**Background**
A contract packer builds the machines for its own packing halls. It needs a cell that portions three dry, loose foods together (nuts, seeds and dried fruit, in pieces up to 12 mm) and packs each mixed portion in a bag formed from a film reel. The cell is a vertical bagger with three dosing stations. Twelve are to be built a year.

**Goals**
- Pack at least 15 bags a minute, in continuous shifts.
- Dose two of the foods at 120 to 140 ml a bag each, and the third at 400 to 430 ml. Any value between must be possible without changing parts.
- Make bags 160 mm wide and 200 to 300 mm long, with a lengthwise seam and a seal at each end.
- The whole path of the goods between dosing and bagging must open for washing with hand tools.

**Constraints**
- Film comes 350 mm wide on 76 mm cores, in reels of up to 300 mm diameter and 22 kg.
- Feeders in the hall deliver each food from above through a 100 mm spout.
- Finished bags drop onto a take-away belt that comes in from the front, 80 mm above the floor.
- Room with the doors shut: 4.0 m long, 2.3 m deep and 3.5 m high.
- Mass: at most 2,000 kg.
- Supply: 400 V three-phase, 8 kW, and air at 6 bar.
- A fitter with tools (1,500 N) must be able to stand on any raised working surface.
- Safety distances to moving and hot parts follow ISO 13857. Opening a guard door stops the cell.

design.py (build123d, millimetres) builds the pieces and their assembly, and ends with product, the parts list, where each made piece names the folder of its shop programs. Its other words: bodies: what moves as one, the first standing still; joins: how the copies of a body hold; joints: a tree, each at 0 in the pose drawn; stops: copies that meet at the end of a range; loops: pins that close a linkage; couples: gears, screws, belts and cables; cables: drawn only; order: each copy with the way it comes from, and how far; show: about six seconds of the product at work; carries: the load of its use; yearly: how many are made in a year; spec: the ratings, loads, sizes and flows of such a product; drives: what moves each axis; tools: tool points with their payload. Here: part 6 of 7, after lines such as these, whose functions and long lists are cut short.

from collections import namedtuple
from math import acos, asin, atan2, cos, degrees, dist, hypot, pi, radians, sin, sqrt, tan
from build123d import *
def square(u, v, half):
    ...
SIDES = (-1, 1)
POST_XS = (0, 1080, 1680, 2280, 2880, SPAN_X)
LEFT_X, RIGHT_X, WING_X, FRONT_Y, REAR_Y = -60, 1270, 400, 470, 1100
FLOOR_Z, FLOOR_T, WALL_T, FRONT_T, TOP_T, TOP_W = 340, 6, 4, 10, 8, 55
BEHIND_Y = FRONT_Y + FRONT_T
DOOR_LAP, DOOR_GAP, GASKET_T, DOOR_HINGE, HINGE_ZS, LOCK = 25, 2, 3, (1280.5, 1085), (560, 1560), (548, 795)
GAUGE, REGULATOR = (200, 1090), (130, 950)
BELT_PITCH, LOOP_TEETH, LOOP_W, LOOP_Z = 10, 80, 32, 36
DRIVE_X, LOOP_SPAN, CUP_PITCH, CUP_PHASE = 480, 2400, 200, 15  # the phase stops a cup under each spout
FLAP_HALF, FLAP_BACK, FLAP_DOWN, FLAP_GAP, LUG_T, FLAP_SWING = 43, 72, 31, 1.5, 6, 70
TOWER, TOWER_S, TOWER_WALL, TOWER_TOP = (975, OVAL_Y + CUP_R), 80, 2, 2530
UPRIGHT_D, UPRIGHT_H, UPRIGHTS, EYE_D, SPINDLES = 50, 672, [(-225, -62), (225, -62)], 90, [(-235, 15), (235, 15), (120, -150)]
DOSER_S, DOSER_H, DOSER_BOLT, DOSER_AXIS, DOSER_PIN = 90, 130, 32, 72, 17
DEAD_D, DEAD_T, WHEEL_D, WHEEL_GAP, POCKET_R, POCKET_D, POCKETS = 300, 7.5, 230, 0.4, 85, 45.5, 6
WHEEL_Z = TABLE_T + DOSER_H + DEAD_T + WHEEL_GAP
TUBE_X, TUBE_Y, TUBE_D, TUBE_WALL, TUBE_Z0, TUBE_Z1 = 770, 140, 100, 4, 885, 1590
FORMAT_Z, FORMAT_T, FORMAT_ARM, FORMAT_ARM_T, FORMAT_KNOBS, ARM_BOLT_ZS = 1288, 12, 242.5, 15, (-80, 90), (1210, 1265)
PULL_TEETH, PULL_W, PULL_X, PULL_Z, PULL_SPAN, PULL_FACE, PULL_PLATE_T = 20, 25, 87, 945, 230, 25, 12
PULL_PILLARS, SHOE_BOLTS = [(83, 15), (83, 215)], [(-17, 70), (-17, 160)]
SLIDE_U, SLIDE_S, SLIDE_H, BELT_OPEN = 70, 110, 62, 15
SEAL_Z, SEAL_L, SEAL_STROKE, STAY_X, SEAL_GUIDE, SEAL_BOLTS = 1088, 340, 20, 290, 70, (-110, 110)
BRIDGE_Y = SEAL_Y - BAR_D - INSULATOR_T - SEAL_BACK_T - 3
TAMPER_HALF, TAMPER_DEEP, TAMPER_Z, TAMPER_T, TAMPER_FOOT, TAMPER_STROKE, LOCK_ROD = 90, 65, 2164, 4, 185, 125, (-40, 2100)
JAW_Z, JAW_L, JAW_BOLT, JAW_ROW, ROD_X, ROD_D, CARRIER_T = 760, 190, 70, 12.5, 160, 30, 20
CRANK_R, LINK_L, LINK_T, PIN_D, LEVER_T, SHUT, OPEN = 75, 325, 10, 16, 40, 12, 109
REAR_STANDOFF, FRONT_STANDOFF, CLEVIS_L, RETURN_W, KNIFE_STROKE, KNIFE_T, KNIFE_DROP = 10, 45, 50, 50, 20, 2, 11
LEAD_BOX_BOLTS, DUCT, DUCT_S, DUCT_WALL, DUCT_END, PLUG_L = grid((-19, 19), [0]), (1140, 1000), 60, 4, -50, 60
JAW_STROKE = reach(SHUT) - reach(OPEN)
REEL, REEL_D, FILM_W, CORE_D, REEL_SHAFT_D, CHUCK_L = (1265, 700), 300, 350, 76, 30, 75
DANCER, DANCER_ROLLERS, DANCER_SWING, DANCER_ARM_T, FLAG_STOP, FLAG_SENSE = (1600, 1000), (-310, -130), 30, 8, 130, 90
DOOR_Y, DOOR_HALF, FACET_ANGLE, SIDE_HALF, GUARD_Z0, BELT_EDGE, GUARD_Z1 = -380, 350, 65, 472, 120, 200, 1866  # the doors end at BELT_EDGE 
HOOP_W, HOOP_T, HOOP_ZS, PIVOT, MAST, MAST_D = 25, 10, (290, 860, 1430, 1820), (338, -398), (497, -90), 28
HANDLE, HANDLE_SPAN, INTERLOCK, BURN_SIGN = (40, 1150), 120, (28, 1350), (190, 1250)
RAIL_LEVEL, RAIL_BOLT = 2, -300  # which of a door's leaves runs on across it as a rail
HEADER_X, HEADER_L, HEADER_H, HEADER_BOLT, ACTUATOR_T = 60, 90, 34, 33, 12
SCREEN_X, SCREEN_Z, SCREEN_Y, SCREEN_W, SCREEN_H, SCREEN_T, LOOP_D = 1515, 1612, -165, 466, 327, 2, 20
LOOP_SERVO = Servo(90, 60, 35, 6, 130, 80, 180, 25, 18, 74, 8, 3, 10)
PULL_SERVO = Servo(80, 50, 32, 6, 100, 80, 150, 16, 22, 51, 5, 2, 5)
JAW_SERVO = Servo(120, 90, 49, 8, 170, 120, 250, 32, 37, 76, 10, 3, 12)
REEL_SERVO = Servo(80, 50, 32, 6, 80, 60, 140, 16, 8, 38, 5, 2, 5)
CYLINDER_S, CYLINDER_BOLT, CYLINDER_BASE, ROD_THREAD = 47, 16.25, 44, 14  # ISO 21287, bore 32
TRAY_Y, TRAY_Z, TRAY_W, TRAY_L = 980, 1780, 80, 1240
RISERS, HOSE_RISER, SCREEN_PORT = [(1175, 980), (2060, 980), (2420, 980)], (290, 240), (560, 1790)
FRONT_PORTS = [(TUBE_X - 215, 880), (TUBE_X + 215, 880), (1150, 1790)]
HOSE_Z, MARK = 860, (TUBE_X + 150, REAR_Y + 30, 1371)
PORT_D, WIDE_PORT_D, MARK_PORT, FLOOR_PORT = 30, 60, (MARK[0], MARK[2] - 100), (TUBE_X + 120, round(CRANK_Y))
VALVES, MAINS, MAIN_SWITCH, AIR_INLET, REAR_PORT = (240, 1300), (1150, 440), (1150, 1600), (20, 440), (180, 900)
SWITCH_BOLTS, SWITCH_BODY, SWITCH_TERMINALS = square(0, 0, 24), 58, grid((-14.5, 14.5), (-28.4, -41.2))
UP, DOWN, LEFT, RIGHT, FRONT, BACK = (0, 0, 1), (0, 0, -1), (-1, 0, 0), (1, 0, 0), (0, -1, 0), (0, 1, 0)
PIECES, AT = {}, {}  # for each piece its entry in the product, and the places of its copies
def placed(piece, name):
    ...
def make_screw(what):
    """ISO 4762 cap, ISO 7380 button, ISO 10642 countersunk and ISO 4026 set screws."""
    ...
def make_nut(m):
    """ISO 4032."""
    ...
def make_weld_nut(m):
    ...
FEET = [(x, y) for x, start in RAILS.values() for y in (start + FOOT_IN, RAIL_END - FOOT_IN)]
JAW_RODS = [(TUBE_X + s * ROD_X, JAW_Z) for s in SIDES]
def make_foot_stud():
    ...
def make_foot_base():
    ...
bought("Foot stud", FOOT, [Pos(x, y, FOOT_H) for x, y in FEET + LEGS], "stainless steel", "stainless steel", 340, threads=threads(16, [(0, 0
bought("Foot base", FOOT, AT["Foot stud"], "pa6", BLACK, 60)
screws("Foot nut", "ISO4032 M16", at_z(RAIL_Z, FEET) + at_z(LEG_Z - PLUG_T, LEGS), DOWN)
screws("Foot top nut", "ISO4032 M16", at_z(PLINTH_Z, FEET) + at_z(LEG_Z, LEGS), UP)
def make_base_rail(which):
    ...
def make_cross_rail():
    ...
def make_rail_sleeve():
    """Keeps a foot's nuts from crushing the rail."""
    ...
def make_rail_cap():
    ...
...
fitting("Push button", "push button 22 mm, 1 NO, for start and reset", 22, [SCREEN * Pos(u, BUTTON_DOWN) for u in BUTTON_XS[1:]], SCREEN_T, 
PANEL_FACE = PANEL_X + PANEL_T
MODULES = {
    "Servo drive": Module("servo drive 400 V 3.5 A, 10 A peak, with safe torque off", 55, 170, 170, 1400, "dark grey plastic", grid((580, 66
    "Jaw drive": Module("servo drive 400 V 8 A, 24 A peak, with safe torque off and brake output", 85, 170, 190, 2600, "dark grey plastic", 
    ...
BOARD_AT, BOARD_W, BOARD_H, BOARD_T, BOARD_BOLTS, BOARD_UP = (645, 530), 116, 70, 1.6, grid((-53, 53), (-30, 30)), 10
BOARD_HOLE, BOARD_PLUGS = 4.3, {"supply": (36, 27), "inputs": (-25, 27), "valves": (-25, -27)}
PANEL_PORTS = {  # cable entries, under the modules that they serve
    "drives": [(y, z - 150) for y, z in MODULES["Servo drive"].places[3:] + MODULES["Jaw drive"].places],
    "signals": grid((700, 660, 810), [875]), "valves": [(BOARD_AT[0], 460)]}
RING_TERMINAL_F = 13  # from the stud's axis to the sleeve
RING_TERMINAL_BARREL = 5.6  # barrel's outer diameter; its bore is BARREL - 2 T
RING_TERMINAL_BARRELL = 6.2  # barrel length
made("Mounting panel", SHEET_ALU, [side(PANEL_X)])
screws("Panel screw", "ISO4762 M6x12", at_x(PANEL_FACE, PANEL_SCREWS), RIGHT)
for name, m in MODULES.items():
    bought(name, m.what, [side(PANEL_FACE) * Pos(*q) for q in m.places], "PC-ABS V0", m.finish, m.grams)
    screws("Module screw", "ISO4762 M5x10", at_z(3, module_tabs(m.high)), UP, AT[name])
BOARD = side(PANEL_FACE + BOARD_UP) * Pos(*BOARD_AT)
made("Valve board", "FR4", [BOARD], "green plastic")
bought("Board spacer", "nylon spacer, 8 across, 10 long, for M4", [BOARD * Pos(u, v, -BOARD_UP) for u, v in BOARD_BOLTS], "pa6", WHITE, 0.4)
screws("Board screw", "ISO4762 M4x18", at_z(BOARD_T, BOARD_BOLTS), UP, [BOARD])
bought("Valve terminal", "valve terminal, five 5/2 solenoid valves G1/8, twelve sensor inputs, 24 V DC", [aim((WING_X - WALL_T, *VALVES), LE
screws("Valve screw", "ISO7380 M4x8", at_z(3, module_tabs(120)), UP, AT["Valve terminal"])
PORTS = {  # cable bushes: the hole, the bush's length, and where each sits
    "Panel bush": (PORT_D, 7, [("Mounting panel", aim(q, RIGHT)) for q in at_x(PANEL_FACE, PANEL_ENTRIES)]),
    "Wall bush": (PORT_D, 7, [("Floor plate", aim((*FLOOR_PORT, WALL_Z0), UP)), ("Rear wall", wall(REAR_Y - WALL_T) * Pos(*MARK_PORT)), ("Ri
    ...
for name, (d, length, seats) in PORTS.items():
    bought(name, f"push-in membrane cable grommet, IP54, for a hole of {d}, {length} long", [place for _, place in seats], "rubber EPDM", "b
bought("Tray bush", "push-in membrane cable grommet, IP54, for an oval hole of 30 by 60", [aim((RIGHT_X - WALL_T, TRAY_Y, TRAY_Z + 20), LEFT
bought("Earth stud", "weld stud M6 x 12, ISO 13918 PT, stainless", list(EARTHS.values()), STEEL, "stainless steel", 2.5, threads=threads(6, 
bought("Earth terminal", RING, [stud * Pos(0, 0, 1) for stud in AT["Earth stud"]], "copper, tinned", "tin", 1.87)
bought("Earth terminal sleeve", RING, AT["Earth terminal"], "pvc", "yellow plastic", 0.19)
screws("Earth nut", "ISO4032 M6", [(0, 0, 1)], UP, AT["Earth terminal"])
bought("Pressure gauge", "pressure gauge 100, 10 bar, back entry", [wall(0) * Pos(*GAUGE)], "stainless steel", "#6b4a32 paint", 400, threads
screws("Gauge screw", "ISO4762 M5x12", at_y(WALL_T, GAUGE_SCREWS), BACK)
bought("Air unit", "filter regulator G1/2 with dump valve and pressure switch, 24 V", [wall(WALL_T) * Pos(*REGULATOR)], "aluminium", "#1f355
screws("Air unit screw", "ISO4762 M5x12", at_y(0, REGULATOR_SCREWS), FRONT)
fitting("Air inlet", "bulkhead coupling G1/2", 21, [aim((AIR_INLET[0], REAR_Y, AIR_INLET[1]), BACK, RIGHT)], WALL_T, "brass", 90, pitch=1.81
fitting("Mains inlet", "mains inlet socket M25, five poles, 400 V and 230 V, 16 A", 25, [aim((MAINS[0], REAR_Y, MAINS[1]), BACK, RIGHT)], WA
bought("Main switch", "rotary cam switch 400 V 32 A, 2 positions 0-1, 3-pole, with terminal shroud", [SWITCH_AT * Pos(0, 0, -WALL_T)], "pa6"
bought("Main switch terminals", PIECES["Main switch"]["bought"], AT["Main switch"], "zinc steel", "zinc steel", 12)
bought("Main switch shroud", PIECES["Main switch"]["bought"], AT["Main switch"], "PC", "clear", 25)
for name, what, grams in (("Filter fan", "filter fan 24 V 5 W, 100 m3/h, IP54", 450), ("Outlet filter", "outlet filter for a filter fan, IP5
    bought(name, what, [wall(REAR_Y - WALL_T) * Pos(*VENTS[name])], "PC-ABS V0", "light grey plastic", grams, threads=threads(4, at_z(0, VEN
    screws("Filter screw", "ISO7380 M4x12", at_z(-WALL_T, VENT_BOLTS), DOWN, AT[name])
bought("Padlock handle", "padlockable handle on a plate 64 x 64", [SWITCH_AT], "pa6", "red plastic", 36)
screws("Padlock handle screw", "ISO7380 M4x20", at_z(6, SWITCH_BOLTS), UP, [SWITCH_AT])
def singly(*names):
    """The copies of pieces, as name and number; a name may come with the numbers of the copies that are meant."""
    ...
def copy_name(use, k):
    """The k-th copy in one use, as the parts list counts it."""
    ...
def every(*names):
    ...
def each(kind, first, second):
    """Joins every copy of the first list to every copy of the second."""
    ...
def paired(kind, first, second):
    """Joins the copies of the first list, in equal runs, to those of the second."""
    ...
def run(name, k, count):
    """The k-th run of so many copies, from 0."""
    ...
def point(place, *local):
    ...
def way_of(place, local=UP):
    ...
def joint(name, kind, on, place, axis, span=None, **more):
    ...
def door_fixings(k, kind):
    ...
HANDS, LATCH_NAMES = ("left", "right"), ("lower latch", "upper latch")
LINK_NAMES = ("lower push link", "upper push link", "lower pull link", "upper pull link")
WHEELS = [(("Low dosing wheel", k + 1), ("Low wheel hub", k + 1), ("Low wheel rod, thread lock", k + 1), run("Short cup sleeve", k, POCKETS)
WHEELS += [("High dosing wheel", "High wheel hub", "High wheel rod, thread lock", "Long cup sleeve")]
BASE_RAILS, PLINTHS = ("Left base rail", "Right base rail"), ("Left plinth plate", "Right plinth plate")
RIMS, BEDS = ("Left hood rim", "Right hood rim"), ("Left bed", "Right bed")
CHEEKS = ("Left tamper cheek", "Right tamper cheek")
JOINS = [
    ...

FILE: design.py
    *paired("press", ["Link bush"], ["Link"]), *paired("press", ["Low wheel hub", "High wheel hub"], ["Low dosing wheel", "High dosing wheel"]),
    *paired("press", [("Leaf bush", 1, 2, 4, 5, 6, 8)], ["Hinge leaf"]), *paired("press", [("Leaf bush", 3, 7)], ["Door rail"]),
    *paired("press", ["Dancer bush"], ["Left film side", "Right film side"]), *paired("press", ["Door stop pin"], ["Short hoop", "Long hoop"]), *paired("snap", ["Pin clip"], ["Link pin"]),
    # Plugs grip by their ribs, and grommets by a lip behind the wall
    *paired("press", ["Mast plug"], ["Left mast", "Right mast"]), *each("press", ["Duct plug"], ["Lead duct"]), *(j for name, (_, _, seats) in PORTS.items() for j in paired("press", [name], [host for host, _ in seats])),
]

CRANK_SWING = OPEN - SHUT
JOINTS = [
    joint("conveyor", "hinge", "frame", BED * Pos(0, 0, LOOP_Z), DOWN),
    joint("conveyor idler", "hinge", "frame", IDLER * Pos(0, 0, LOOP_Z), DOWN),
    *(joint(f"doser {k + 1}", "hinge", "frame", t * Pos(0, 0, WHEEL_Z), UP) for k, t in enumerate(TABLES)),
    joint("flap", "hinge", "frame", FLAP_AXIS, RIGHT, (0, FLAP_SWING)),
    joint("tamper", "slide", "frame", TAMPER_AT, DOWN, (0, TAMPER_STROKE)),
    *(joint(f"{hand} belt slide", "slide", "frame", place * Pos(0, 0, SLIDE_BODY_H + 4), (s, 0, 0), (0, BELT_OPEN)) for hand, s, place in zip(HANDS, SIDES, SLIDES)),
    *(joint(f"{hand} {name}", "hinge", f"{hand} belt slide", place * Pos(0, v, PULL_MID), (0, -s, 0)) for hand, s, place in zip(HANDS, SIDES, PULLS) for name, v in (("pull", 0), ("pull idler", PULL_SPAN))),
    joint("sealer", "slide", "frame", SEALER * Pos(0, 0, SEAL_BRIDGE), BACK, (0, SEAL_STROKE)),
    joint("jaw crank", "hinge", "frame", CRANK, DOWN, (0, CRANK_SWING)),
    *(joint(name, "hinge", "jaw crank", link, UP) for name, link in zip(LINK_NAMES, AT["Link"])),
    joint("front jaw", "slide", "frame", Pos(JAW_RODS[0][0], FRONT_Y, JAW_Z), BACK, (0, JAW_STROKE)),
    joint("rear jaw", "slide", "front jaw", AT["Carrier bush"][0], FRONT, (0, 2 * JAW_STROKE)),
    joint("knife", "slide", "front jaw", AT["Knife cylinder"][0], BACK, (0, KNIFE_STROKE)),
    joint("unwind", "hinge", "frame", REEL_AT, LEFT),
    joint("dancer", "hinge", "frame", DANCER_AT, LEFT, (0, DANCER_SWING), holds_by="load"),
    *(joint(copy.lower(), "hinge", "dancer" if copy in every(("Short roller", 1, 2)) else "frame", place, RIGHT) for copy, place in zip(every("Long roller", "Short roller"), AT["Long roller"] + AT["Short roller"])),
    # The guard's doors swing freely; shut, each is held against its header switch by that switch's magnet
    *(joint(f"{hand} door", "hinge", "frame", Pos(*pivot, HOOP_ZS[1]), (0, 0, s), (0, DOOR_SWING), holds_by="hand") for hand, s, pivot in zip(HANDS, SIDES, PIVOTS)),
    joint("cabinet door", "hinge", "frame", Pos(*DOOR_HINGE, HINGE_ZS[0]), UP, (0, 166), holds_by="hand", lifts_off=True, after=dict.fromkeys(("cabinet lock", *LATCH_NAMES), 90)),
    joint("cabinet lock", "hinge", "cabinet door", LOCK_AT, RIGHT, (0, 90), holds_by=every("Lock wing", "Lock housing")),
    *(joint(name, "hinge", "cabinet door", LATCHES_AT[k - 1], RIGHT, (0, 90), holds_by=every(("Latch insert", k), ("Latch housing", k))) for k, name in enumerate(LATCH_NAMES, 1)),
]
LOOPS = [{"between": [name, ("rear jaw", "front jaw")[k // 2]], "at": point(link, LINK_L, 0, 0), "axis": list(UP)} for k, (name, link) in enumerate(zip(LINK_NAMES, AT["Link"]))]
COUPLES = [
    {"follows": "conveyor idler", "drive": "conveyor", "between": every("Idler pulley", "Drive pulley"), "belt": "Cup belt-1"},
    *({"follows": f"{hand} pull idler", "drive": f"{hand} pull", "between": every(("Pull idler", k + 1), ("Pull pulley", k + 1)), "belt": f"Pull belt-{k + 1}"} for k, hand in enumerate(HANDS)),
]
STOPS = [
    {"joint": "flap", "at": 0, "between": every("Flap", "Left bed")},
    *({"joint": "dancer", "at": at, "between": every("Dancer flag", ("Dancer stop", k + 1))} for k, at in enumerate((0, DANCER_SWING))),
    *({"joint": f"{hand} door", "at": 0, "between": every(("Header actuator", k + 1), ("Header switch", k + 1))} for k, hand in enumerate(HANDS)),
    *({"joint": f"{hand} door", "at": DOOR_SWING, "between": every(("Hinge leaf", 3 * k + 1), ("Door stop pin", 4 * k + 1))} for k, hand in enumerate(HANDS)),
]


def drive(name, by, rated, peak, speed, brake=False):
    return {"joint": name, "by": every(*by), "rated": rated, "peak": peak, "speed": speed, "brake": brake}


AIR_PUSH, BELT_PUSH = 480, 147  # bore 32 at 6 bar; two bores of 25 at 1.5 bar
DRIVES = [
    drive("conveyor", ("Conveyor gearmotor", "Conveyor output"), 60, 150, 900),
    *(drive(f"doser {k}", (("Doser gearmotor", k), ("Doser output", k)), 45, 110, 450) for k in (1, 2, 3)),
    drive("flap", ("Flap actuator", "Flap shaft"), 3.5, 3.5, 400),
    *(drive(name.lower(), (f"{name} cylinder", f"{name} piston rod"), AIR_PUSH, AIR_PUSH, 500) for name in ("Tamper", "Sealer", "Knife")),
    *(drive(f"{hand} belt slide", (("Slide body", k + 1), ("Slide table", k + 1)), BELT_PUSH, BELT_PUSH, 100) for k, hand in enumerate(HANDS)),
    *(drive(f"{hand} pull", (("Pull gearmotor", k + 1), ("Pull output", k + 1)), 22, 60, 1800) for k, hand in enumerate(HANDS)),
    drive("jaw crank", ("Jaw gearmotor", "Jaw output"), 150, 400, 720, brake=True),
    drive("unwind", ("Unwind gearmotor", "Unwind output"), 15, 40, 600, brake=True),
]


# ---------------------------------------------------------------- Order of assembly


def put(way, travel, *names):
    """One step for each name, all from one side."""
    return [{"put": every(n), "from": list(way), "travel": travel} for n in names]


def unit(way, travel, *names):
    """One step for the parts of a bought unit."""
    return [{"put": every(*names), "from": list(way), "travel": travel}]


def axial(travel, *names, local=UP):
    """Steps for pieces that each come along their own axis."""
    steps = []
    for n in names:
        ways = {}
        for name, k in singly(n):
            ways.setdefault(tuple(way_of(AT[name][k - 1], local)), []).append(copy_name(name, k))
        steps += [{"put": copies, "from": list(way), "travel": travel} for way, copies in ways.items()]
    return steps


def screw_in(*names):
    """Steps for screws, each from its own length away."""
    size = lambda n: PIECES[n if isinstance(n, str) else n[0]]["bought"]
    return [step for n in names for step in axial(int(size(n).split("x")[-1]) + 15 if size(n)[-1].isdigit() and "x" in size(n) else 35, n)]


def along(path, *names):
    return [{"put": every(n), "path": path} for n in names]


def group(name, steps, way=None, travel=0, path=None, **more):
    """Built on the bench, then brought in as one."""
    return [{"group": name, "steps": steps}, {"put": [f"@{name}"], **({"path": path} if path else {"from": list(way), "travel": travel}), **more}]


def copies_of(k, *names):
    return [(n, k) for n in names]


def fit_earth(k, *onward):
    """The ring terminal and nut of an earth stud."""
    path = [[15 * v for v in way_of(AT["Earth stud"][k - 1])], *onward]
    return [{"put": every(*copies_of(k, *names)), "path": path} for names in (("Earth terminal", "Earth terminal sleeve"), ("Earth nut",))]


def fit_housing():
    steps = put(UP, 100, *BASE_RAILS, "Cross rail") + put(FRONT, 80, ("Rail sleeve", 1, 3)) + put(BACK, 80, ("Rail sleeve", 2, 4)) + axial(20, "Rail cap") + put(UP, 200, *PLINTHS, "Floor plate")
    steps += put(FRONT, 400, "Front plate", "Lead duct") + put(UP, 600, "Bearer plate", "Crank shelf") + put(RIGHT, 100, "Right wall") + put(BACK, 700, "Cabinet wall", "Film tunnel", "Tunnel roof") + axial(15, ("Earth stud", 1))
    steps += group("rear wall", put(BACK, 20, "Rear wall") + axial(15, "Film side nut"), BACK, 100) + group("left wall", put(LEFT, 20, "Left wall") + axial(15, "Service panel nut"), LEFT, 100)
    steps += put(FRONT, 500, "Wing side", "Wing front") + put(UP, 100, "Top frame") + put(RIGHT, 30, "Hinge pin half") + put(BACK, 20, "Sensor tab") + axial(30, ("Wall bush", 1, 2, 3, 4), "Wide wall bush", "Tray bush", "Duct plug", "Heater socket", "Heater plug")
    for k in range(1, len(FEET) + 1):
        steps += group(f"foot {k}", unit(UP, 50, *copies_of(k, "Foot stud", "Foot base")) + put(UP, 150, ("Foot nut", k)), DOWN, 120)
    steps += along([[0, 0, 30], [-400, 0, 0]], ("Foot top nut", 1))  # in under the wing, from the left
    return steps + put(UP, 30, ("Foot top nut", 2, 3, 4))


def fit_jaw_bar(k):
    """With its heaters, standoffs, probe and lead box."""
    which, way = (("Rear", FRONT), ("Front", BACK))[k]
    bar = put(UP, 20, f"{which} jaw bar") + axial(190, run("Jaw heater", k, 2)) + screw_in(run("Heater set screw", k, 2))
    steps = put(way, 60, f"{which} standoff") + group(f"{which.lower()} jaw bar", bar, way, 70) + screw_in(f"{which} jaw screw, thread lock") + axial(80, ("Temperature probe", k + 1))
    return steps + put(UP, 20, ("Lead box", k + 1)) + screw_in(run("Lead box screw, thread lock", k, 2))


def fit_links(*ks):
    """The links come through the front plate's window."""
    ways = [[[0, -400, 0]], [[15, 0, 0], [-131, -585, 0]]]
    return [step for k in ks for step in group(LINK_NAMES[k], put(UP, 20, ("Link", k + 1)) + axial(20, run("Link bush", k, 2)), path=ways[k // 2])]


def fit_jaws():
    steps = unit(DOWN, 800, "Jaw gearmotor", "Jaw output") + screw_in("Jaw motor screw, thread lock") + along([[0, 0, 100], [-900, 0, 0]], "Floor cover", *singly("Floor cover screw")) + axial(70, "Frame bush") + screw_in("Frame bush screw, thread lock")
    steps += fit_links(2, 0) + put(UP, 60, "Crank lever") + fit_links(3, 1) + put(UP, 60, "Crank washer") + screw_in("Crank screw, thread lock")
    rear = put(BACK, 20, "Rear jaw carrier", "Clevis block") + screw_in("Clevis screw, thread lock") + axial(70, "Carrier bush") + screw_in("Carrier bush screw, thread lock")
    holder = put(BACK, 20, "Knife holder") + put(FRONT, 20, "Knife guide") + screw_in("Knife guide screw, thread lock")
    front = put(FRONT, 20, "Front jaw carrier", "Knife guide bush") + unit(FRONT, 60, "Knife cylinder", "Knife piston rod") + screw_in("Knife cylinder screw, thread lock")
    front += group("knife holder", holder, BACK, 70) + screw_in("Holder screw, thread lock") + fit_jaw_bar(1) + put(BACK, 90, "Knife") + screw_in("Knife screw, thread lock")
    steps += put(FRONT, 1000, "Jaw rod") + group("rear jaw", rear + fit_jaw_bar(0), FRONT, 450) + group("front jaw", front, FRONT, 100) + axial(65, "Disc spring stack", "Front carrier screw, thread lock")
    return steps + put(BACK, 60, "Return bar") + along([[0, 75, 0], [0, 0, 150], [-1100, 0, 0]], "Return bar screw, thread lock") + put(UP, 80, "Link pin") + axial(25, "Pin clip", local=LEFT)


def fit_film_drive():
    steps = put(FRONT, 50, "Belt pillar", "Seal stay", "Format arm") + along([[0, 45, 0], [-1100, 0, 0]], ("Pillar rear screw", 1, 2, 3, 4, 5))
    steps += along([[0, 90, 0], [300, 0, 0]], ("Pillar rear screw", 6)) + screw_in("Format arm screw")
    for k, hand in enumerate(HANDS):
        n, idler = k + 1, k + 3
        wheel = put(FRONT, 20, ("Pull idler", n)) + put(BACK, 20, ("Pull bearing inner ring", 2 * k + 1))
        wheel[-1]["put"] += every(("Pull bearing outer ring", 2 * k + 1))
        wheel += put(FRONT, 40, ("Pull spacer", n)) + unit(FRONT, 20, *copies_of(2 * n, "Pull bearing inner ring", "Pull bearing outer ring"))
        bench = put(FRONT, 20, ("Belt carrier", n)) + unit(BACK, 60, *copies_of(n, "Pull gearmotor", "Pull output")) + screw_in(run("Pull motor screw", k, 4))
        bench += put(FRONT, 50, ("Pull axle", n)) + put(BACK, 10, ("Pull axle washer", n)) + screw_in(("Pull axle screw", n)) + put(FRONT, 50, ("Pull pulley", n)) + group(f"{hand} idler", wheel, FRONT, 50)
        bench += put(FRONT, 20, ("Pull end washer", n, idler)) + screw_in(("Pull end screw, thread lock", n, idler)) + [{"put": every(("Pull belt", n)), "in_place": "wound"}]  # an endless belt, worked over the flanges while the idler is slack
        bench += put(FRONT, 50, ("Belt shoe", n), run("Shoe washer", k, 2)) + screw_in(run("Shoe screw", k, 2))
        slide = put(FRONT, 20, ("Slide bracket", n)) + unit(FRONT, 20, *copies_of(n, "Slide body", "Slide table")) + screw_in(run("Slide screw", k, 4))
        steps += group(f"{hand} slide", slide, FRONT, 300) + put(FRONT, 10, run("Bracket washer", k, 2)) + screw_in(run("Bracket screw", k, 2))
        steps += group(f"{hand} pull belt", bench, FRONT, 500) + screw_in(run("Carrier screw", k, 4))
    steps += unit(UP, 100, ("Short roller axle", 3), ("Short roller", 3)) + screw_in("Shoulder roller screw")
    tube_ = put(UP, 20, "Filling tube", "Funnel") + put(DOWN, 700, "Tube plate") + put(FRONT, 10, "Backing tape")
    forming = put(UP, 20, "Format plate", "Forming shoulder") + screw_in("Shoulder screw") + put(UP, 50, "Hanger post") + screw_in("Hanger foot screw")
    forming += group("filling tube", tube_, UP, 700) + screw_in("Hanger top screw")
    steps += group("forming set", forming, FRONT, 400) + axial(30, "Format knob")
    bar = put(FRONT, 20, "Bar carrier", "Seal guide", ("Lead box", 3)) + screw_in("Seal guide screw, thread lock", run("Lead box screw, thread lock", 2, 2))
    sealer = put(FRONT, 20, "Seal bridge", "Seal guide bush", "Guide fork", "Fork washer") + screw_in("Fork screw") + unit(FRONT, 40, "Sealer cylinder", "Sealer piston rod") + screw_in("Sealer cylinder screw") + group("bar carrier", bar, BACK, 70)
    sealer += screw_in("Sealer rod screw, thread lock") + put(BACK, 20, "Bar insulator", "Sealing bar") + screw_in("Sealing bar screw, thread lock") + axial(140, "Bar heater") + screw_in(("Heater set screw", 5, 6)) + axial(20, ("Temperature probe", 3))
    return steps + group("sealer", sealer, FRONT, 100) + axial(30, "Bridge knob")


def fit_bag_tunnel():
    steps = group("bag tunnel", put(UP, 20, "Bag chute", "Bag guide") + put(FRONT, 150, "Bag hood"), FRONT, 600) + screw_in("Bag chute screw")
    return steps + put(FRONT, 50, "Floor bearer") + screw_in("Floor bearer screw") + put(FRONT, 850, "Guard floor") + put(UP, 10, "Guard floor washer") + screw_in("Guard floor screw")


def fit_film_carriage():
    steps = group("left film side", put(BACK, 20, "Left film side") + axial(20, ("Dancer bush", 1)), BACK, 50) + screw_in(("Film side screw", 1, 2, 3))
    steps += axial(40, "Dancer stop") + screw_in("Dancer stop screw", "Dancer stop nut") + unit(LEFT, 60, "Unwind gearmotor", "Unwind output") + screw_in("Unwind motor screw") + put(RIGHT, 50, "Drive chuck") + screw_in("Chuck set screw, thread lock")
    dancer = put(RIGHT, 20, "Dancer shaft") + put(LEFT, 300, ("Dancer arm", 1), "Dancer flag") + put(RIGHT, 300, ("Dancer arm", 2))
    dancer += [step for k in (1, 2) for step in unit(UP, 60, *copies_of(k, "Short roller axle", "Short roller"))] + screw_in("Dancer roller screw")
    steps += group("dancer", dancer, RIGHT, 40) + axial(30, "Dancer sensor", "Mark sensor")
    right = put(BACK, 20, "Right film side") + axial(20, ("Dancer bush", 2)) + unit(RIGHT, 20, "Flange bearing", "Flange bearing ring") + screw_in("Bearing bolt", "Bearing nut")
    right += put(LEFT, 60, "Idle chuck") + screw_in("Ring set screw")
    steps += group("right film side", right, RIGHT, 100) + screw_in(("Film side screw", 4, 5, 6))
    steps += [step for k in (1, 2, 3) for step in unit(UP, 200, *copies_of(k, "Long roller axle", "Long roller"))] + screw_in("Long roller screw")
    reel = put(RIGHT, 20, "Reel shaft") + put(RIGHT, 700, "Film reel") + axial(350, "Reel cone", "Draw collar") + axial(35, "Collar set screw", "Collar jack screw", "Cone screw")
    return steps + group("reel", reel, path=[[0, 0, 45], [0, 600, 0]]) + screw_in("Reel shaft screw")


def fit_cabinet():
    steps = [step for name in ("Air inlet", "Mains inlet") for step in axial(150, name, f"{name} nut")]
    steps += fit_earth(1, [0, -80, 60], [400, 0, 0]) + unit(FRONT, 60, "Main switch", "Main switch terminals", "Main switch shroud") + put(BACK, 20, "Padlock handle") + screw_in("Padlock handle screw")
    steps += put(FRONT, 100, "Filter fan") + along([[0, -150, 0], [0, 0, -150], [300, 0, 0]], "Outlet filter") + screw_in("Filter screw") + unit(BACK, 20, *copies_of(2, "Emergency stop", "Stop mushroom")) + along([[0, -80, 0], [-300, 0, 0]], ("Emergency stop nut", 2))
    panel = put(RIGHT, 20, "Mounting panel", "Panel bush", *MODULES, "Board spacer", "Valve board") + screw_in("Module screw", "Board screw")
    steps += group("mounting panel", panel, RIGHT, 400) + screw_in("Panel screw")
    steps += put(LEFT, 500, "Valve terminal") + screw_in("Valve screw") + put(FRONT, 30, "Pressure gauge") + axial(150, "Gauge screw")
    return steps + put(BACK, 150, "Air unit") + screw_in("Air unit screw")


def fit_deck():
    legs = put(UP, 20, "Leg plug", ("Foot top nut", 5, 6), "Leg") + put(RIGHT, 60, "End truss") + put(UP, 20, "Leg head") + put(LEFT, 100, "Side brace")
    legs += put(UP, 80, "Long beam", "Tie beam", *singly("Cross beam")) + put(RIGHT, 50, "Tie sleeve") + axial(15, ("Earth stud", 3)) + put(UP, 25, "Rivet nut") + fit_earth(3)
    for k in (len(FEET) + 1, len(FEET) + 2):
        legs += group(f"foot {k}", unit(UP, 50, *copies_of(k, "Foot stud", "Foot base")) + put(UP, 160, ("Foot nut", k)), DOWN, 140)
    steps = group("leg frame", legs, RIGHT, 100) + screw_in("Tie bolt", "Tie nut")
    steps += put(UP, 50, "Left deck plate", "Right deck plate", "Deck bush", "Riser bush", "Motor collar") + screw_in("Deck screw", "Beam screw", "Leg screw") + fit_chute()
    bed = put(UP, 20, *BEDS) + put(DOWN, 50, "Bed rib", "Stand", "Stand pad", "Stand foot") + put(UP, 30, "Jack block", *singly("Kerb")) + put(DOWN, 80, "Drive lug", "Pivot lug") + fit_flap()
    steps += group("bed", bed + put(UP, 20, "Hood pillar") + screw_in("Pillar foot screw"), UP, 200)
    return steps + screw_in(("Stand screw", 1)) + axial(200, *singly("Stand screw")[1:])


def fit_chute():
    return group("chute", put(UP, 20, "Chute") + axial(30, "Chute ear", local=BACK), UP, 300) + screw_in("Chute screw")


def fit_flap():
    steps = axial(10, "Flap bush") + put(DOWN, 60, "Flap") + put(LEFT, 40, "Flap pin") + unit(RIGHT, 50, "Flap actuator", "Flap shaft") + screw_in("Actuator screw, thread lock")
    steps += put(DOWN, 10, "Flap washer") + screw_in("Flap cross screw, thread lock") + put(LEFT, 10, "Keeper washer") + screw_in("Keeper screw, thread lock")
    return steps + unit(DOWN, 90, "Conveyor gearmotor", "Conveyor output") + screw_in("Conveyor motor screw")


def fit_conveyor():
    half = len(CARRIERS) // 2
    track = put(UP, 30, "Straight track") + put(LEFT, LOOP_SPAN + 100, ("Carriage", *range(1, half - 1)), ("Carriage", *range(half + 1, 2 * half - 1)))
    for k, (centre, way) in enumerate(((BED, LEFT), (IDLER, RIGHT))):
        end = put(UP, 20, ("Curved track", k + 1)) + [{**put(UP, 30, ("Carriage", (2 - k) * half - n))[0], "turn": {"at": point(centre), "axis": list(UP), "angle": angle}} for n, angle in enumerate((130, -55))]
        track += group(f"track end {k + 1}", end, way, 50)
    steps = group("track", track, UP, 220) + screw_in("Track screw") + put(UP, 30, "Track dowel")
    steps += group("take-up", put(UP, 20, "Take-up slide", "Conveyor axle") + screw_in("Conveyor axle screw"), UP, 50) + put(UP, 10, "Take-up washer") + screw_in("Take-up screw", "Jack screw")
    steps += put(UP, 20, "Cup shoe", "Cup arm") + screw_in("Cup arm screw, thread lock")
    wheel = put(UP, 20, "Idler pulley") + unit(DOWN, 20, *copies_of(1, "Conveyor bearing inner ring", "Conveyor bearing outer ring")) + put(UP, 50, "Conveyor spacer")
    wheel += unit(UP, 20, *copies_of(2, "Conveyor bearing inner ring", "Conveyor bearing outer ring"))
    steps += put(UP, 80, "Drive pulley") + group("idler pulley", wheel, UP, 80) + put(UP, 20, "Conveyor end washer") + screw_in("Conveyor end screw, thread lock") + put(UP, 50, "Cup belt", "Cleat pin") + screw_in("Cleat screw, thread lock")
    steps += [step for k in range(1, len(CARRIERS) + 1) for step in group(f"cup {k}", put(UP, 20, ("Cup", k)) + put(DOWN, 40, ("Cup collar", k)), UP, 70)]
    hood = put(UP, 20, *RIMS) + put(DOWN, 220, "Skirt end", *singly("Hood post"))
    steps += group("hood", hood, UP, 250) + screw_in("Hood screw") + put(FRONT, 30, ("Long skirt", 1, 2), ("Short skirt", 1)) + put(BACK, 30, ("Long skirt", 3, 4), ("Short skirt", 2))
    steps += screw_in("Skirt screw") + put(UP, 20, "Left lid", "Middle lid", "Right lid")
    return steps + group("tower lid", put(UP, 20, "Tower lid", "Sensor tower", "Tower cap") + put(UP, 30, "Cup home sensor"), UP, 20) + screw_in("Lid screw")


def fit_tamper():
    stand = put(UP, 20, *CHEEKS, "Tamper top") + unit(UP, 30, "Tamper cylinder", "Tamper piston rod") + screw_in("Tamper cylinder screw", "Tamper stud, thread lock")
    stand += put(DOWN, 30, "Tamper rod", "Tamper head", "Tamper washer") + screw_in("Tamper head screw, thread lock")
    steps = group("tamper", stand, FRONT, 300) + screw_in("Tamper foot screw") + put(FRONT, 80, "Tamper cover")
    return steps + group("lock rod", put(LEFT, 20, "Lock rod", "Lock knob") + put(RIGHT, 360, "Lock sleeve"), LEFT, 220) + screw_in("Lock nut")


def fit_stations():
    steps = []
    for k, x in enumerate(POST_XS):
        brackets = [("Pane bracket", 2 * n + 1, 2 * n + 2) for n, q in enumerate(BRACKETS) if q[0] == x]
        portal = put(UP, 20, ("Cross tube", k + 1)) + axial(40, run("Post", k, 2), local=FRONT) + put(DOWN, 20, run("Post flange", k, 2)) + put(UP, 20, run("Post cap", k, 2))
        for name, n in singly(*brackets):
            portal += group(f"bracket {n}", put(UP, 20, (name, n)) + axial(15, run("Pane nut", n - 1, 2)), way_of(AT[name][n - 1], RIGHT), 40)
        steps += group(f"portal {k + 1}", portal, UP, 400)
    steps += screw_in(*singly("Post screw"))
    for k, hopper in enumerate(HOPPERS):
        n = k + 1
        spindles, spindle_knobs = run("Short spindle", k, 3) if k < 2 else "Long spindle", run("Spindle knob", k, 3)
        bench = put(UP, 20, ("Station table", n), run("Upright", k, 2)) + screw_in(run("Upright screw", k, 2)) + unit(UP, 20, *copies_of(n, "Doser gearmotor", "Doser output")) + screw_in(run("Doser motor screw", k, 4))
        bench += group(f"dead plate {n}", put(UP, 20, ("Dead plate", n)) + put(DOWN, 20, ("Spout", n)), UP, 280) + screw_in(run("Dead plate screw", k, 4))
        steps += group(f"station {n}", bench, UP, 400) + put(DOWN, 60, run("Saddle", k, 4)) + screw_in(*singly(run("Saddle screw", k, 8)))
        wheel, hub, rod, sleeves = WHEELS[k]
        steps += group(f"wheel {n}", put(UP, 20, wheel) + put(UP, 110, hub), UP, 20) + put(UP, 270, rod)
        disc = put(UP, 20, ("Cup disc", n)) + put(DOWN, 20, sleeves) + group(f"trim screw {n}", put(UP, 20, ("Trim screw", n)) + put(DOWN, 110, ("Spreader cone", n)), UP, 60)
        steps += group(f"cup disc {n}", disc, UP, 200)
        steps += put(UP, 560, ("Hopper floor", n)) + put(UP, 120, hopper, ("Wheel washer", n), ("Wheel nut", n))
        wiper = put(UP, 20, ("Wiper plate", n)) + put(DOWN, 20, run("Brush", k, 2)) + screw_in(run("Brush screw, thread lock", k, 4))
        steps += group(f"wiper {n}", wiper, UP, 300) + screw_in(run("Hopper screw", k, 4))
        steps += put(UP, 400, spindles, run("Spindle nut", k, 3)) + put(UP, 20, spindle_knobs) + put(UP, 260, ("Inlet bridge", n), ("Inlet tube", n)) + put(UP, 30, ("Level sensor", n))
        steps += axial(35, run("Station knob", k, 2), run("Station knob", k + 3, 2), ("Inlet knob", n))
    return steps + put(UP, 900, "Corner pane", "Middle pane", "Rear panel", "End pane") + axial(20, "Pane clamp") + screw_in("Pane screw")


def fit_cages():
    steps = []
    for hoop, mast, k in (("Short hoop", "Left mast", 0), ("Long hoop", "Right mast", 1)):
        cage = put(UP, 20, mast) + [step for n in range(1, len(HOOP_ZS) + 1) for step in put(UP, 1600, (hoop, n))] + (put(RIGHT, 30, "Screen loop") if k else [])
        cage += put(UP, 20, run("Door stop pin", k, 4)) + axial(20, run("Mast plug", k, 2))
        cage += put((-SIDES[k], 0, 0), 30, ("Short side pane", "Long side pane")[k], *(["Jamb"] if k else [])) + put((SIDES[k] * FACET_IN[0], FACET_IN[1], 0), 30, ("Facet pane", 2 - k))
        mine = range(13, 33) if k else range(1, 13)
        cage += axial(10, ("Guard washer", *mine)) + screw_in(("Guard screw", *mine))
        steps += group(f"{HANDS[k]} cage", cage, FRONT, 900)
    return steps + axial(80, ("Hoop screw", 1)) + along([[0, 80, 0], [-30, 0, -120], [150, 0, 0]], ("Hoop screw", 2, 3, 4)) + along([[0, 80, 0], [-120, 0, 0]], "Wing hoop screw")

def fit_doors():
    steps = put(FRONT, 450, "Roof") + [step for k, s in enumerate(SIDES) for step in along([[0, 0, -60], [-200 * s, 0, 0], [0, -450, 0]], run("Roof screw", k, 2))]
    steps += put(DOWN, 40, "Header switch") + screw_in("Header switch screw")
    for k, hand in enumerate(HANDS):
        door = put(FRONT, 20, ("Door pane", k + 1), run("Hinge leaf", k, 3), ("Door rail", k + 1), ("Door handle", k + 1), ("Burn sign", k + 1), ("Door actuator", "Door switch")[k])
        door += put(DOWN, 20, run("Leaf bush", k, 4)) + put(BACK, 20, ("Header actuator", k + 1))
        steps += group(f"{hand} door", door + axial(10, *door_fixings(k, "washer")) + screw_in(*door_fixings(k, "screw")), path=[[0, 0, 11], [0, -100, 0]],
                       turn={"at": [*PIVOTS[k], 0], "axis": [0, 0, SIDES[k]], "angle": DOOR_SWING - 2})
    steps += axial(22, "Pivot screw, thread lock")
    screen = put(FRONT, 20, "Screen housing") + put(FRONT, 50, "Touch panel") + axial(70, "Screen standoff") + unit(FRONT, 20, *copies_of(1, "Emergency stop", "Stop mushroom")) + axial(20, ("Emergency stop nut", 1), "Push button", "Push button nut")
    screen += put(BACK, 50, "Screen seal", "Screen back") + screw_in("Screen back screw") + axial(20, ("Wall bush", 5, 6, 7, 8))
    steps += group("screen", screen, FRONT, 100) + screw_in("Screen screw") + put(LEFT, 20, "Service panel") + screw_in("Service panel screw")
    door = put(RIGHT, 20, "Cabinet door") + put(LEFT, 30, "Door upright", "Door cross bar") + put(BACK, 20, "Hinge socket half") + axial(15, ("Earth stud", 2)) + put(RIGHT, 20, "Blue plate") + put(LEFT, 20, "Door gasket", "Door window", "Window washer")
    door += screw_in("Window screw", "Blue plate screw") + fit_earth(2)
    door += unit(RIGHT, 30, "Lock housing", "Lock wing") + [step for k in (1, 2) for step in unit(RIGHT, 30, *copies_of(k, "Latch housing", "Latch insert"))]
    door += axial(20, "Lock housing nut", "Latch housing nut") + put(LEFT, 20, "Lock tongue") + screw_in("Tongue screw")
    return steps + group("cabinet door", door, path=[[0, 0, 26], [0, 9, 0], [100, 0, 0]]) + put(DOWN, 10, "Cable tray") + screw_in("Tray screw")


ORDER = fit_housing() + fit_jaws() + fit_film_drive() + fit_bag_tunnel() + fit_film_carriage() + fit_cages() + fit_cabinet() + fit_deck() + fit_conveyor() + fit_tamper() + fit_stations() + fit_doors()

BAG_L = 250
INDEX = 360 * CUP_PITCH / (LOOP_TEETH * BELT_PITCH)
PULL_TURN = 360 * BAG_L / (PULL_TEETH * BELT_PITCH)
REEL_TURN = round(degrees(2 * BAG_L / REEL_D))
DANCER_LIFT = round(degrees(asin(BAG_L / 2 / -sum(DANCER_ROLLERS))))


def cycle(n):
    """One bag: the cups step on as the film is drawn from the dancer; then, while they stand, dose, seal, fill and unwind; cut and tamp; open."""
    dose = {f"doser {k}": n * 2 * 360 / POCKETS for k in (1, 2, 3)}
    return [
        {"move": {"conveyor": n * INDEX, "dancer": DANCER_LIFT, **{f"{hand} pull": n * PULL_TURN for hand in HANDS}}, "seconds": 0.9},
        {"move": {**dose, "jaw crank": CRANK_SWING, "sealer": SEAL_STROKE, "flap": FLAP_SWING, "unwind": n * REEL_TURN, "dancer": 0}, "seconds": 0.9},
        {"move": {"knife": KNIFE_STROKE, "tamper": TAMPER_STROKE}, "seconds": 0.5},
        {"move": {"knife": 0, "tamper": 0, "jaw crank": 0, "sealer": 0, "flap": 0}, "seconds": 0.7},
    ]


# ---------------------------------------------------------------- Cables and air hoses

POWER, MOTOR_LEAD, SIGNAL, HOT_LEAD, HOSE = (12, "black rubber"), (9, "orange plastic"), (5, "grey plastic"), (5, "red silicone"), (6, "blue plastic")
BUS, DC_LEAD, REED_LEAD, EARTH, HOT_CABLE = (6, "black rubber"), (4, "blue plastic"), (4, "grey plastic"), (4, "#8fbf2a plastic"), (10, "red silicone")


def cable(kind, *corners):
    """Runs straight from corner to corner and rounds each; a corner on a moving body begins with the body's name."""
    bodies = [c[0] if isinstance(c[0], str) else "frame" for c in corners]
    spots = [Vector(*c[-3:]) for c in corners]
    legs = [b - a for a, b in zip(spots, spots[1:])]
    stop = lambda k, leg, off: [bodies[k], [round(v, 1) for v in spots[k] + leg.normalized() * off], [round(v, 3) for v in leg.normalized()]]
    through = [stop(0, legs[0], 0)]
    for k in range(1, len(legs)):
        off = min(4.5 * kind[0], *(legs[n].length * (0.9 if n in (0, len(legs) - 1) else 0.48) for n in (k - 1, k)))
        through += [stop(k, legs[k - 1], -off), stop(k, legs[k], off)]
    return {"d": kind[0], "finish": kind[1], "through": through + [stop(len(legs), legs[-1], 0)]}


def route(start, *moves):
    """Corners from a start; each move names the coordinates that change."""
    corners = [tuple(start)]
    for move in moves:
        corners.append(tuple(move.get(axis, old) for axis, old in zip("xyz", corners[-1])))
    return corners


def to(**move):
    return move


def riding(body, corners):
    return [(body, *c) for c in corners]


def plug(name, k=1, across=0):
    m = MODULES[name]
    return PANEL_FACE + m.deep, m.places[k - 1][0] + across, m.places[k - 1][1] - m.high / 3


def jumper(kind, a, b, lane=0):
    """In the cabinet, from plug to plug."""
    x = max(lane, a[0] + 26, b[0] + 26)
    return cable(kind, a, (x, *a[1:]), (x, *b[1:]), b)


def to_panel(corners, lane, name, k, port, across=0):
    """Up or down behind the panel, through a port and into the underside of a module."""
    m, (y, z) = MODULES[name], port
    climb = [to(y=y + across, z=z)] if abs(corners[-1][2] - z) < 60 else [to(y=y + across), to(z=z)]
    return corners + route(corners[-1], to(x=lane), *climb, to(x=PANEL_FACE + m.deep / 2 + 15), to(z=m.places[k - 1][1] - m.high / 2))[1:]


def to_cabinet_top(corners, name, across, k=1):
    """From above the modules, down inside the door."""
    end = plug(name, k, across)
    return corners + route(corners[-1], to(x=1244), to(y=end[1]), to(z=end[2]), to(x=end[0]))[1:]

def socket(name, s, k=1):
    return point(AT[f"{name} gearmotor"][k - 1], s.motor / 2 + 6, 0, 18 - s.gear - s.long)


def end_of(name, k, z):
    return point(AT[name][k - 1], 0, 0, z)


def motor_cables():
    tray, sockets = TRAY_Z + 18, [point(place, -52, -300, DOSER_AXIS) for place in AT["Doser gearmotor"]]
    dosers = [route(sockets[0], to(x=1240), to(y=880), to(x=RISERS[0][0] + 8, y=TRAY_Y), to(z=tray - 20)),
              route(sockets[1], to(x=2110), to(y=TRAY_Y - 14), to(x=RISERS[1][0], z=2200), to(z=tray)),
              route(sockets[2], to(x=2440), to(y=TRAY_Y - 2), to(x=RISERS[2][0], z=2200), to(z=tray))]
    pulls = [route(socket("Pull", PULL_SERVO, k), to(z=845)) for k in (1, 2)]
    runs = [([], route(socket("Conveyor", LOOP_SERVO), to(y=700))),
            *((riding(f"{hand} belt slide", pull), route((x, pull[-1][1], 845), to(y=500, z=z + 5), to(y=y))) for hand, pull, (x, z), y in zip(HANDS, pulls, FRONT_PORTS, (680, 580))),
            ([], route(socket("Unwind", REEL_SERVO), to(z=REAR_PORT[1] - 8), to(x=REAR_PORT[0]), to(y=1000))),
            ([], route(socket("Jaw", JAW_SERVO), to(x=FLOOR_PORT[0]), to(z=430), to(y=920)))]
    ends = [("Servo drive", k) for k in range(4, 8)] + [("Jaw drive", 1)]
    cables = [cable(MOTOR_LEAD, *to_cabinet_top(r, "Servo drive", 0, k)) for k, r in enumerate(dosers, 1)]
    return cables + [cable(MOTOR_LEAD, *moving, *to_panel(r, lane, *end, port)) for (moving, r), lane, end, port in zip(runs, (995, 985, 890, 985, 992), ends, PANEL_PORTS["drives"])]


def hot_cables():
    """Short leads ride with each heated unit to its lead box; one cable flexes from there to its plug, and the fixed wiring lies in the duct."""
    cables = []
    for k, body in enumerate(("rear jaw", "front jaw", "sealer")):
        box = lambda *local: point(AT["Lead box"][k], *local)
        gland, tail, root = box(*GLAND), end_of("Heater plug", k + 1, PLUG_L), end_of("Heater socket", k + 1, -10)
        if body == "sealer":
            into = lambda *local: [to(x=box(*local)[0]), to(y=box(*local)[1]), to(z=box(*local)[2])]
            short = [route(end_of("Bar heater", 1, 8), to(z=SEAL_Z - SEAL_L / 2 - 24), to(x=TUBE_X + 35, y=0), to(z=box(0, -50, 0)[2]), *into(-10, -15, 13)),
                     route(end_of("Bar heater", 2, 8), to(z=FORMAT_Z - 6), to(y=BRIDGE_Y + 12), to(x=TUBE_X + 45), to(z=box(0, 32, 0)[2]), *into(-10, 15, 13)),
                     route(end_of("Temperature probe", 3, 16), to(x=box(10, 0, 0)[0]), to(z=box(0, 32, 0)[2]), to(y=box(0, 0, 13)[1]), to(z=box(0, 15, 0)[2]))]
            low = [(gland[0] + tail[0]) / 2, (gland[1] + tail[1]) / 2, tail[2] - 12]
            flex = [[body, gland, list(RIGHT)], ["frame", [round(v, 1) for v in low], list(RIGHT)], ["frame", tail, list(RIGHT)]]
        else:
            short = [route(end_of("Jaw heater", 2 * k + n, 8), to(x=TUBE_X + 138 - 8 * n), to(z=box(0, 0, 13)[2] + 32), to(x=box(-5 * n, 0, 0)[0]), to(y=box(0, 0, 0)[1]), to(z=box(0, 0, 26)[2])) for n in (1, 2)]
            short += [route(end_of("Temperature probe", k + 1, 16), to(y=(345, -95)[k]), to(z=box(0, 0, 16)[2]), to(y=box(0, 0, 0)[1]), to(x=box(-25, 0, 0)[0]))]
            flex = [[body, gland, list(RIGHT)], ["frame", tail, list(UP)]]
        cables += [cable(HOT_LEAD if n < 2 else SIGNAL, *riding(body, r)) for n, r in enumerate(short)] + [{"d": HOT_CABLE[0], "finish": HOT_CABLE[1], "through": flex}]
        ends = (("Heater relay", 0, k + 1), ("Controller", 7 * k - 35, 1), ("Heat cut-out", 6 * k - 6, 1))  # the probe's second element goes to the cut-out
        for n, end in enumerate(ends):
            x, z = DUCT[0] + 6 * (n - 1), DUCT[1] + 6 * (k - 1)
            cables.append(cable(SIGNAL if n else HOT_LEAD, *to_cabinet_top(route(root, to(x=x, y=root[1] + 20, z=z), to(y=BEHIND_Y + 18 + 6 * n)), *end)))
    return cables


def sensor_cables():
    tray = TRAY_Z + 12
    uprights = [point(table, UPRIGHTS[0][0] + 15, -122, 0) for table in TABLES]  # the level sensors' leads run down beside them
    high = [route(end_of("Level sensor", k + 1, 45), to(z=end_of("Level sensor", k + 1, 70)[2]), to(x=u, y=v), to(z=2300), to(x=x - 8, y=TRAY_Y + 8 + 3 * k), to(z=tray + 7 * k))
            for k, ((x, _), (u, v, _)) in enumerate(zip(RISERS, uprights))]
    high += [route(end_of("Cup home sensor", 1, 45), to(z=TOWER_TOP + 75), to(y=TOWER[1] + 60), to(z=2280), to(x=RISERS[0][0] - 8, y=TRAY_Y - 12), to(z=tray - 20))]
    runs = [to_cabinet_top(r, "Controller", 30 + 12 * k) for k, r in enumerate(high)]
    low = [route(end_of("Dancer sensor", k + 1, 45), to(x=REAR_PORT[0] + 8 * s), to(y=1300), to(y=1200, z=REAR_PORT[1] + 8), to(y=1040 + 8 * s)) for k, s in enumerate(SIDES)]
    low += [route(end_of("Mark sensor", 1, 45), to(z=MARK_PORT[1]), to(y=1040))]
    runs += [to_panel(r, 1008 + 6 * k, "Controller", 1, PANEL_PORTS["signals"][0], 7 * k - 7) for k, r in enumerate(low)]
    screen = [point(SCREEN, *q, -SCREEN_T - 45 if k else -42) for k, q in enumerate(BACK_PORTS)]
    for (start, name, across), (u, v) in zip(zip(screen, ("Controller", "Safety relay", "Controller", "Safety relay"), (-60, -10, -40, 13)), square(*SCREEN_PORT, 5)):
        runs.append(to_cabinet_top(route(start, to(y=-65), to(z=v), to(x=1330 + u - SCREEN_PORT[0]), to(y=u)), name, across))
    x, z = FRONT_PORTS[2]
    # The door switch's lead follows the door's rail to the hinge, and rises to a point as far from the open door as from the shut one.
    door = riding("right door", route((TUBE_X + INTERLOCK[0], DOOR_Y, INTERLOCK[1]), to(y=DOOR_Y + 30), to(z=LEAF_ZS[RAIL_LEVEL] + HOOP_T / 2), to(x=1090)))
    runs.append(door + to_cabinet_top(route((1010, DOOR_Y + 25, z), to(x=x, y=-150), to(y=620)), "Safety relay", 10))
    for s, header in zip(SIDES, AT["Header switch"]):
        runs.append(to_cabinet_top(route(point(header, 0, HEADER_H / 2, -20), to(y=-250 + 10 * s), to(x=x + 9 * s), to(y=-100, z=z + 10), to(y=640 + 10 * s)), "Safety relay", 4 + 14 * s))
    end = point(BOARD, *BOARD_PLUGS["valves"], 12)
    valves = route((WING_X - WALL_T - 35, VALVES[0] + 55, VALVES[1]), to(x=WING_X - 39, y=620), to(z=560), to(x=520), to(y=520), to(x=990), to(y=BOARD_AT[0], z=500), to(z=PANEL_PORTS["valves"][0][1]), to(x=end[0] + 40),
                   to(y=end[1], z=end[2]), to(x=end[0]))
    reeds = route((WING_X - WALL_T - 35, VALVES[0] + 55, VALVES[1] + 25), to(y=640), to(z=590), to(x=535), to(y=535))
    dump = route((REGULATOR[0] - 30, 35, REGULATOR[1] + 50), to(z=1045), to(y=660), to(z=575), to(x=505), to(y=505))
    stop = route(point(AT["Emergency stop nut"][1], 0, 0, 45), to(y=980), to(z=1150))
    runs += [valves, to_panel(reeds, 996, "Controller", 1, PANEL_PORTS["signals"][1]), to_panel(dump, 1002, "Safety relay", 1, PANEL_PORTS["signals"][2], -5), to_panel(stop, 1008, "Safety relay", 1, PANEL_PORTS["signals"][2], 5)]
    return [cable(SIGNAL, *r) for r in runs]


def earth_cables():
    """From the earth bar to the housing, the cabinet door and the deck's frame."""
    housing, door, deck = (point(ring, RING_TERMINAL_F - 0.8 + RING_TERMINAL_BARRELL, 0, RING_TERMINAL_BARREL / 2) for ring in AT["Earth terminal"])
    to_bar = lambda across: [to(y=plug("Terminal strip", 1, across)[1], z=plug("Terminal strip")[2]), to(x=plug("Terminal strip")[0])]
    return [cable(EARTH, *route(housing, to(z=543), to(x=1125, y=1040), *to_bar(92))),
            cable(EARTH, *riding("cabinet door", route(door, to(z=570))), *route((1225, 1035, 680), to(x=1185, y=990), *to_bar(84))),
            cable(EARTH, *to_cabinet_top(route(deck, to(y=TRAY_Y), to(z=TRAY_Z + 10)), "Terminal strip", 35))]


def cabinet_cables():
    (x, y, z), (out, _, _) = (point(AT["Main switch"][0], s * SWITCH_BODY / 2, *SWITCH_TERMINALS[1]) for s in SIDES)
    breaker, strip = plug("Circuit breaker"), lambda across: plug("Terminal strip", 1, across)
    drives = [("Servo drive", k) for k in (7, 6, 5, 1, 2, 3, 4)]
    board = lambda name: point(BOARD, *BOARD_PLUGS[name], 12)
    cables = [cable(POWER, *route((MAINS[0], REAR_Y - 14, MAINS[1]), to(y=1020), to(z=z - 260), to(x=x - 60, y=y, z=z - 120), to(z=z), to(x=x))),
              cable(POWER, *route((out, y, z), to(x=out + 55), to(z=z - 150), to(y=965, z=z - 280), to(x=1085, y=980, z=z - 450), to(z=950), to(y=breaker[1] + 25, z=870), to(z=802.5)))]
    cables += [jumper(BUS, *pair) for pair in ((breaker, strip(60)), (strip(-20), plug("Contactor", 2, 14)), (plug("Contactor", 2, -10), plug("Contactor", 1, 10)), (strip(-90), plug("Fuse block", 1, 18)))]
    cables += [jumper(BUS, plug("Contactor", 1, -21), plug("Fuse block", 1, -6)), jumper(BUS, plug("Fuse block", 1, -18), plug("Heater relay", 3, 8))]
    cables += [jumper(BUS, plug("Heater relay", k + 1, -6), plug("Heater relay", k, 6)) for k in (1, 2)] + [jumper(BUS, plug("Fuse block", 1, 6), plug("Power supply", 1, 15)), jumper(BUS, plug("Contactor", 1, -14), plug("Jaw drive", 1, 20))]
    cables += [jumper(kind, plug(*a, -across), plug(*b, across)) for a, b in zip([("Jaw drive", 1), *drives], drives) for kind, across in ((BUS, 12), (DC_LEAD, 21))]
    cables += [cable(DC_LEAD, *route(point(AT["Filter fan"][0], 0, 92, 25), to(z=850), to(x=1200), to(y=plug("Power supply", 1, 24)[1]), to(z=plug("Power supply")[2]), to(x=plug("Power supply")[0])))]
    dc = [(plug("Power supply", 1, -15), plug("Safety relay", 1, 0)), (plug("Power supply", 1, -5), plug("Controller", 1, 88)), (plug("Safety relay", 1, -16), plug("Contactor", 1, 0)), (plug("Safety relay", 1, 16), plug("Contactor", 2, 0)),
          (plug("Controller", 1, -85), board("inputs")), (plug("Power supply", 1, 5), board("supply")), (plug("Controller", 1, 0), plug("Servo drive", 6, 0)),
          *((plug("Controller", 1, 6 * k - 78), plug("Heater relay", k, -14)) for k in (1, 2, 3)), (plug("Safety relay", 1, 6), plug("Jaw drive", 1, 0)), (plug("Power supply", 1, -24), plug("Jaw drive", 1, 32)),
          (plug("Controller", 1, -93), plug("Heat cut-out", 1, -10)), (plug("Heat cut-out", 1, 10), plug("Safety relay", 1, -5)), (plug("Safety relay", 1, -13), plug("Controller", 1, 78))]
    return cables + [jumper(DC_LEAD, a, b, 1190) for a, b in dc]


def hoses():
    """Two hoses to each cylinder, and between them the lead of its reed switches."""
    outlet = lambda k, s: (WING_X - WALL_T - 20 - 30 * (k % 2), VALVES[0] + 25 * s, VALVES[1] + (60 if k < 2 else -60))
    port = lambda name, stroke, s: point(AT[f"{name} cylinder"][0], CYLINDER_S / 2 + 12 * abs(s), 0, (s - 1) * (CYLINDER_BASE + stroke) / 2 - 8 * s)
    x, y = REGULATOR[0], WALL_T + 65
    over = PULL_Z + PULL_PILLARS[0][1] + 21  # the right slide's hoses cross on the lower belt pillars, clear of the rear jaw
    runs = [route((AIR_INLET[0], REAR_Y - 14, AIR_INLET[1]), to(y=200), to(z=REGULATOR[1]), to(x=x - 40), to(y=y)),
            route((x + 40, y, REGULATOR[1]), to(y=VALVES[0]), to(z=VALVES[1] - 40), to(x=WING_X - WALL_T - 70)),
            route((x, y, REGULATOR[1] + 30), to(y=120), to(x=GAUGE[0], z=GAUGE[1]), to(y=12))]
    cables = [cable(HOSE, *r) for r in runs]
    for s in (-1, 0, 1):
        up = lambda k, z: route(outlet(k, s), to(z=1500 + 30 * k), to(x=HOSE_RISER[0] + 8 - 16 * k, y=HOSE_RISER[1] + 8 * s, z=1700), to(z=z))
        tamper, flap = port("Tamper", TAMPER_STROKE, s), point(ACTUATOR_AT, s * ACTUATOR_PORTS[1][0], 0, -ACTUATOR_L - 12 * abs(s))
        runs = [up(0, 1960) + route(up(0, 1960)[-1], to(x=630), to(z=tamper[2]), to(x=tamper[0]), to(y=tamper[1]))[1:],
                up(1, 2000) + route(up(1, 2000)[-1], to(x=852 + 7 * s), to(y=flap[1], z=flap[2]), to(x=flap[0]))[1:]]
        down = lambda k: route(outlet(k, s), to(z=1050), to(y=VALVES[0] + 8 * s, z=960), to(z=HOSE_Z + 40 - 16 * k), to(x=435))
        sealer, knife = port("Sealer", SEAL_STROKE + 5, s), port("Knife", KNIFE_STROKE, s)
        runs.append(down(2) + route(down(2)[-1], to(x=560, y=120), to(y=sealer[1]), to(z=sealer[2]), to(x=sealer[0]))[1:])
        runs.append(down(3) + [(480, 60 + 10 * s, 560)] + riding("front jaw", route(knife, to(z=660), to(x=660))[::-1]))
        for k, hand in enumerate(SIDES):  # both belt slides hang on the fifth valve
            slide = point(SLIDES[k], SLIDE_S / 2 + 12 * abs(s), hand * s * SLIDE_PORTS[1][0], SLIDE_PORTS[1][1])
            start = route((WING_X - WALL_T - 35, VALVES[0] + 8 * s + 30 * hand, VALVES[1] - 60), to(z=1010), to(x=345, y=VALVES[0] + 8 * s), to(z=HOSE_Z - 14 + 6 * k), to(x=450))
            beside = to(x=TUBE_X + hand * (262 + 8 * s))
            way = [to(y=FRONT_Y - 22 + 8 * s, z=over), beside] if k else [to(y=300 + 8 * s), beside, to(z=slide[2] - 60)]
            runs.append(start + route(start[-1], *way, to(y=slide[1], z=slide[2]), to(x=slide[0]))[1:])
        cables += [cable(HOSE if s else REED_LEAD, *r) for r in runs]
    return cables


if __name__ == "__main__":
    assembly = Compound(children=[
        *placed(make_foot_stud(), "Foot stud"),  # Foot stud
        *placed(make_foot_base(), "Foot base"),  # Foot base
        *placed(make_nut(16), "Foot nut"),  # Foot nut
        *placed(make_base_rail("Left"), "Left base rail"),  # Left base rail
        *placed(make_base_rail("Right"), "Right base rail"),  # Right base rail
        *placed(make_cross_rail(), "Cross rail"),  # Cross rail
        *placed(make_rail_sleeve(), "Rail sleeve"),  # Rail sleeve
        *placed(make_rail_cap(), "Rail cap"),  # Rail cap
        *placed(make_plinth_plate(PLINTH_YS[0]), "Left plinth plate"),  # Left plinth plate
        *placed(make_plinth_plate(PLINTH_YS[1]), "Right plinth plate"),  # Right plinth plate
        *placed(make_floor_plate(), "Floor plate"),  # Floor plate
        *placed(make_floor_cover(), "Floor cover"),  # Floor cover
        *placed(make_screw("ISO7380 M6x8"), "Button screw M6x8"),  # Button screw M6x8
        *placed(make_top_frame(), "Top frame"),  # Top frame
        *placed(make_front_plate(), "Front plate"),  # Front plate
        *placed(make_right_wall(), "Right wall"),  # Right wall
        *placed(make_rear_wall(), "Rear wall"),  # Rear wall
        *placed(make_left_wall(), "Left wall"),  # Left wall
        *placed(make_wing_front(), "Wing front"),  # Wing front
        *placed(make_wing_side(), "Wing side"),  # Wing side
        *placed(make_bearer_plate(), "Bearer plate"),  # Bearer plate
        *placed(make_crank_shelf(), "Crank shelf"),  # Crank shelf
        *placed(make_cabinet_wall(), "Cabinet wall"),  # Cabinet wall
        *placed(make_film_tunnel(), "Film tunnel"),  # Film tunnel
        *placed(make_tunnel_roof(), "Tunnel roof"),  # Tunnel roof
        *placed(make_service_panel(), "Service panel"),  # Service panel
        *placed(make_screw("ISO7380 M6x12"), "Button screw M6x12"),  # Button screw M6x12
        *placed(make_weld_nut(6), "Weld nut M6"),  # Weld nut M6
        *placed(make_weld_nut(8), "Film side nut"),  # Film side nut
        *placed(make_cabinet_door(), "Cabinet door"),  # Cabinet door
        *placed(make_door_upright(), "Door upright"),  # Door upright
        *placed(make_door_cross_bar(), "Door cross bar"),  # Door cross bar
        *placed(make_door_gasket(), "Door gasket"),  # Door gasket
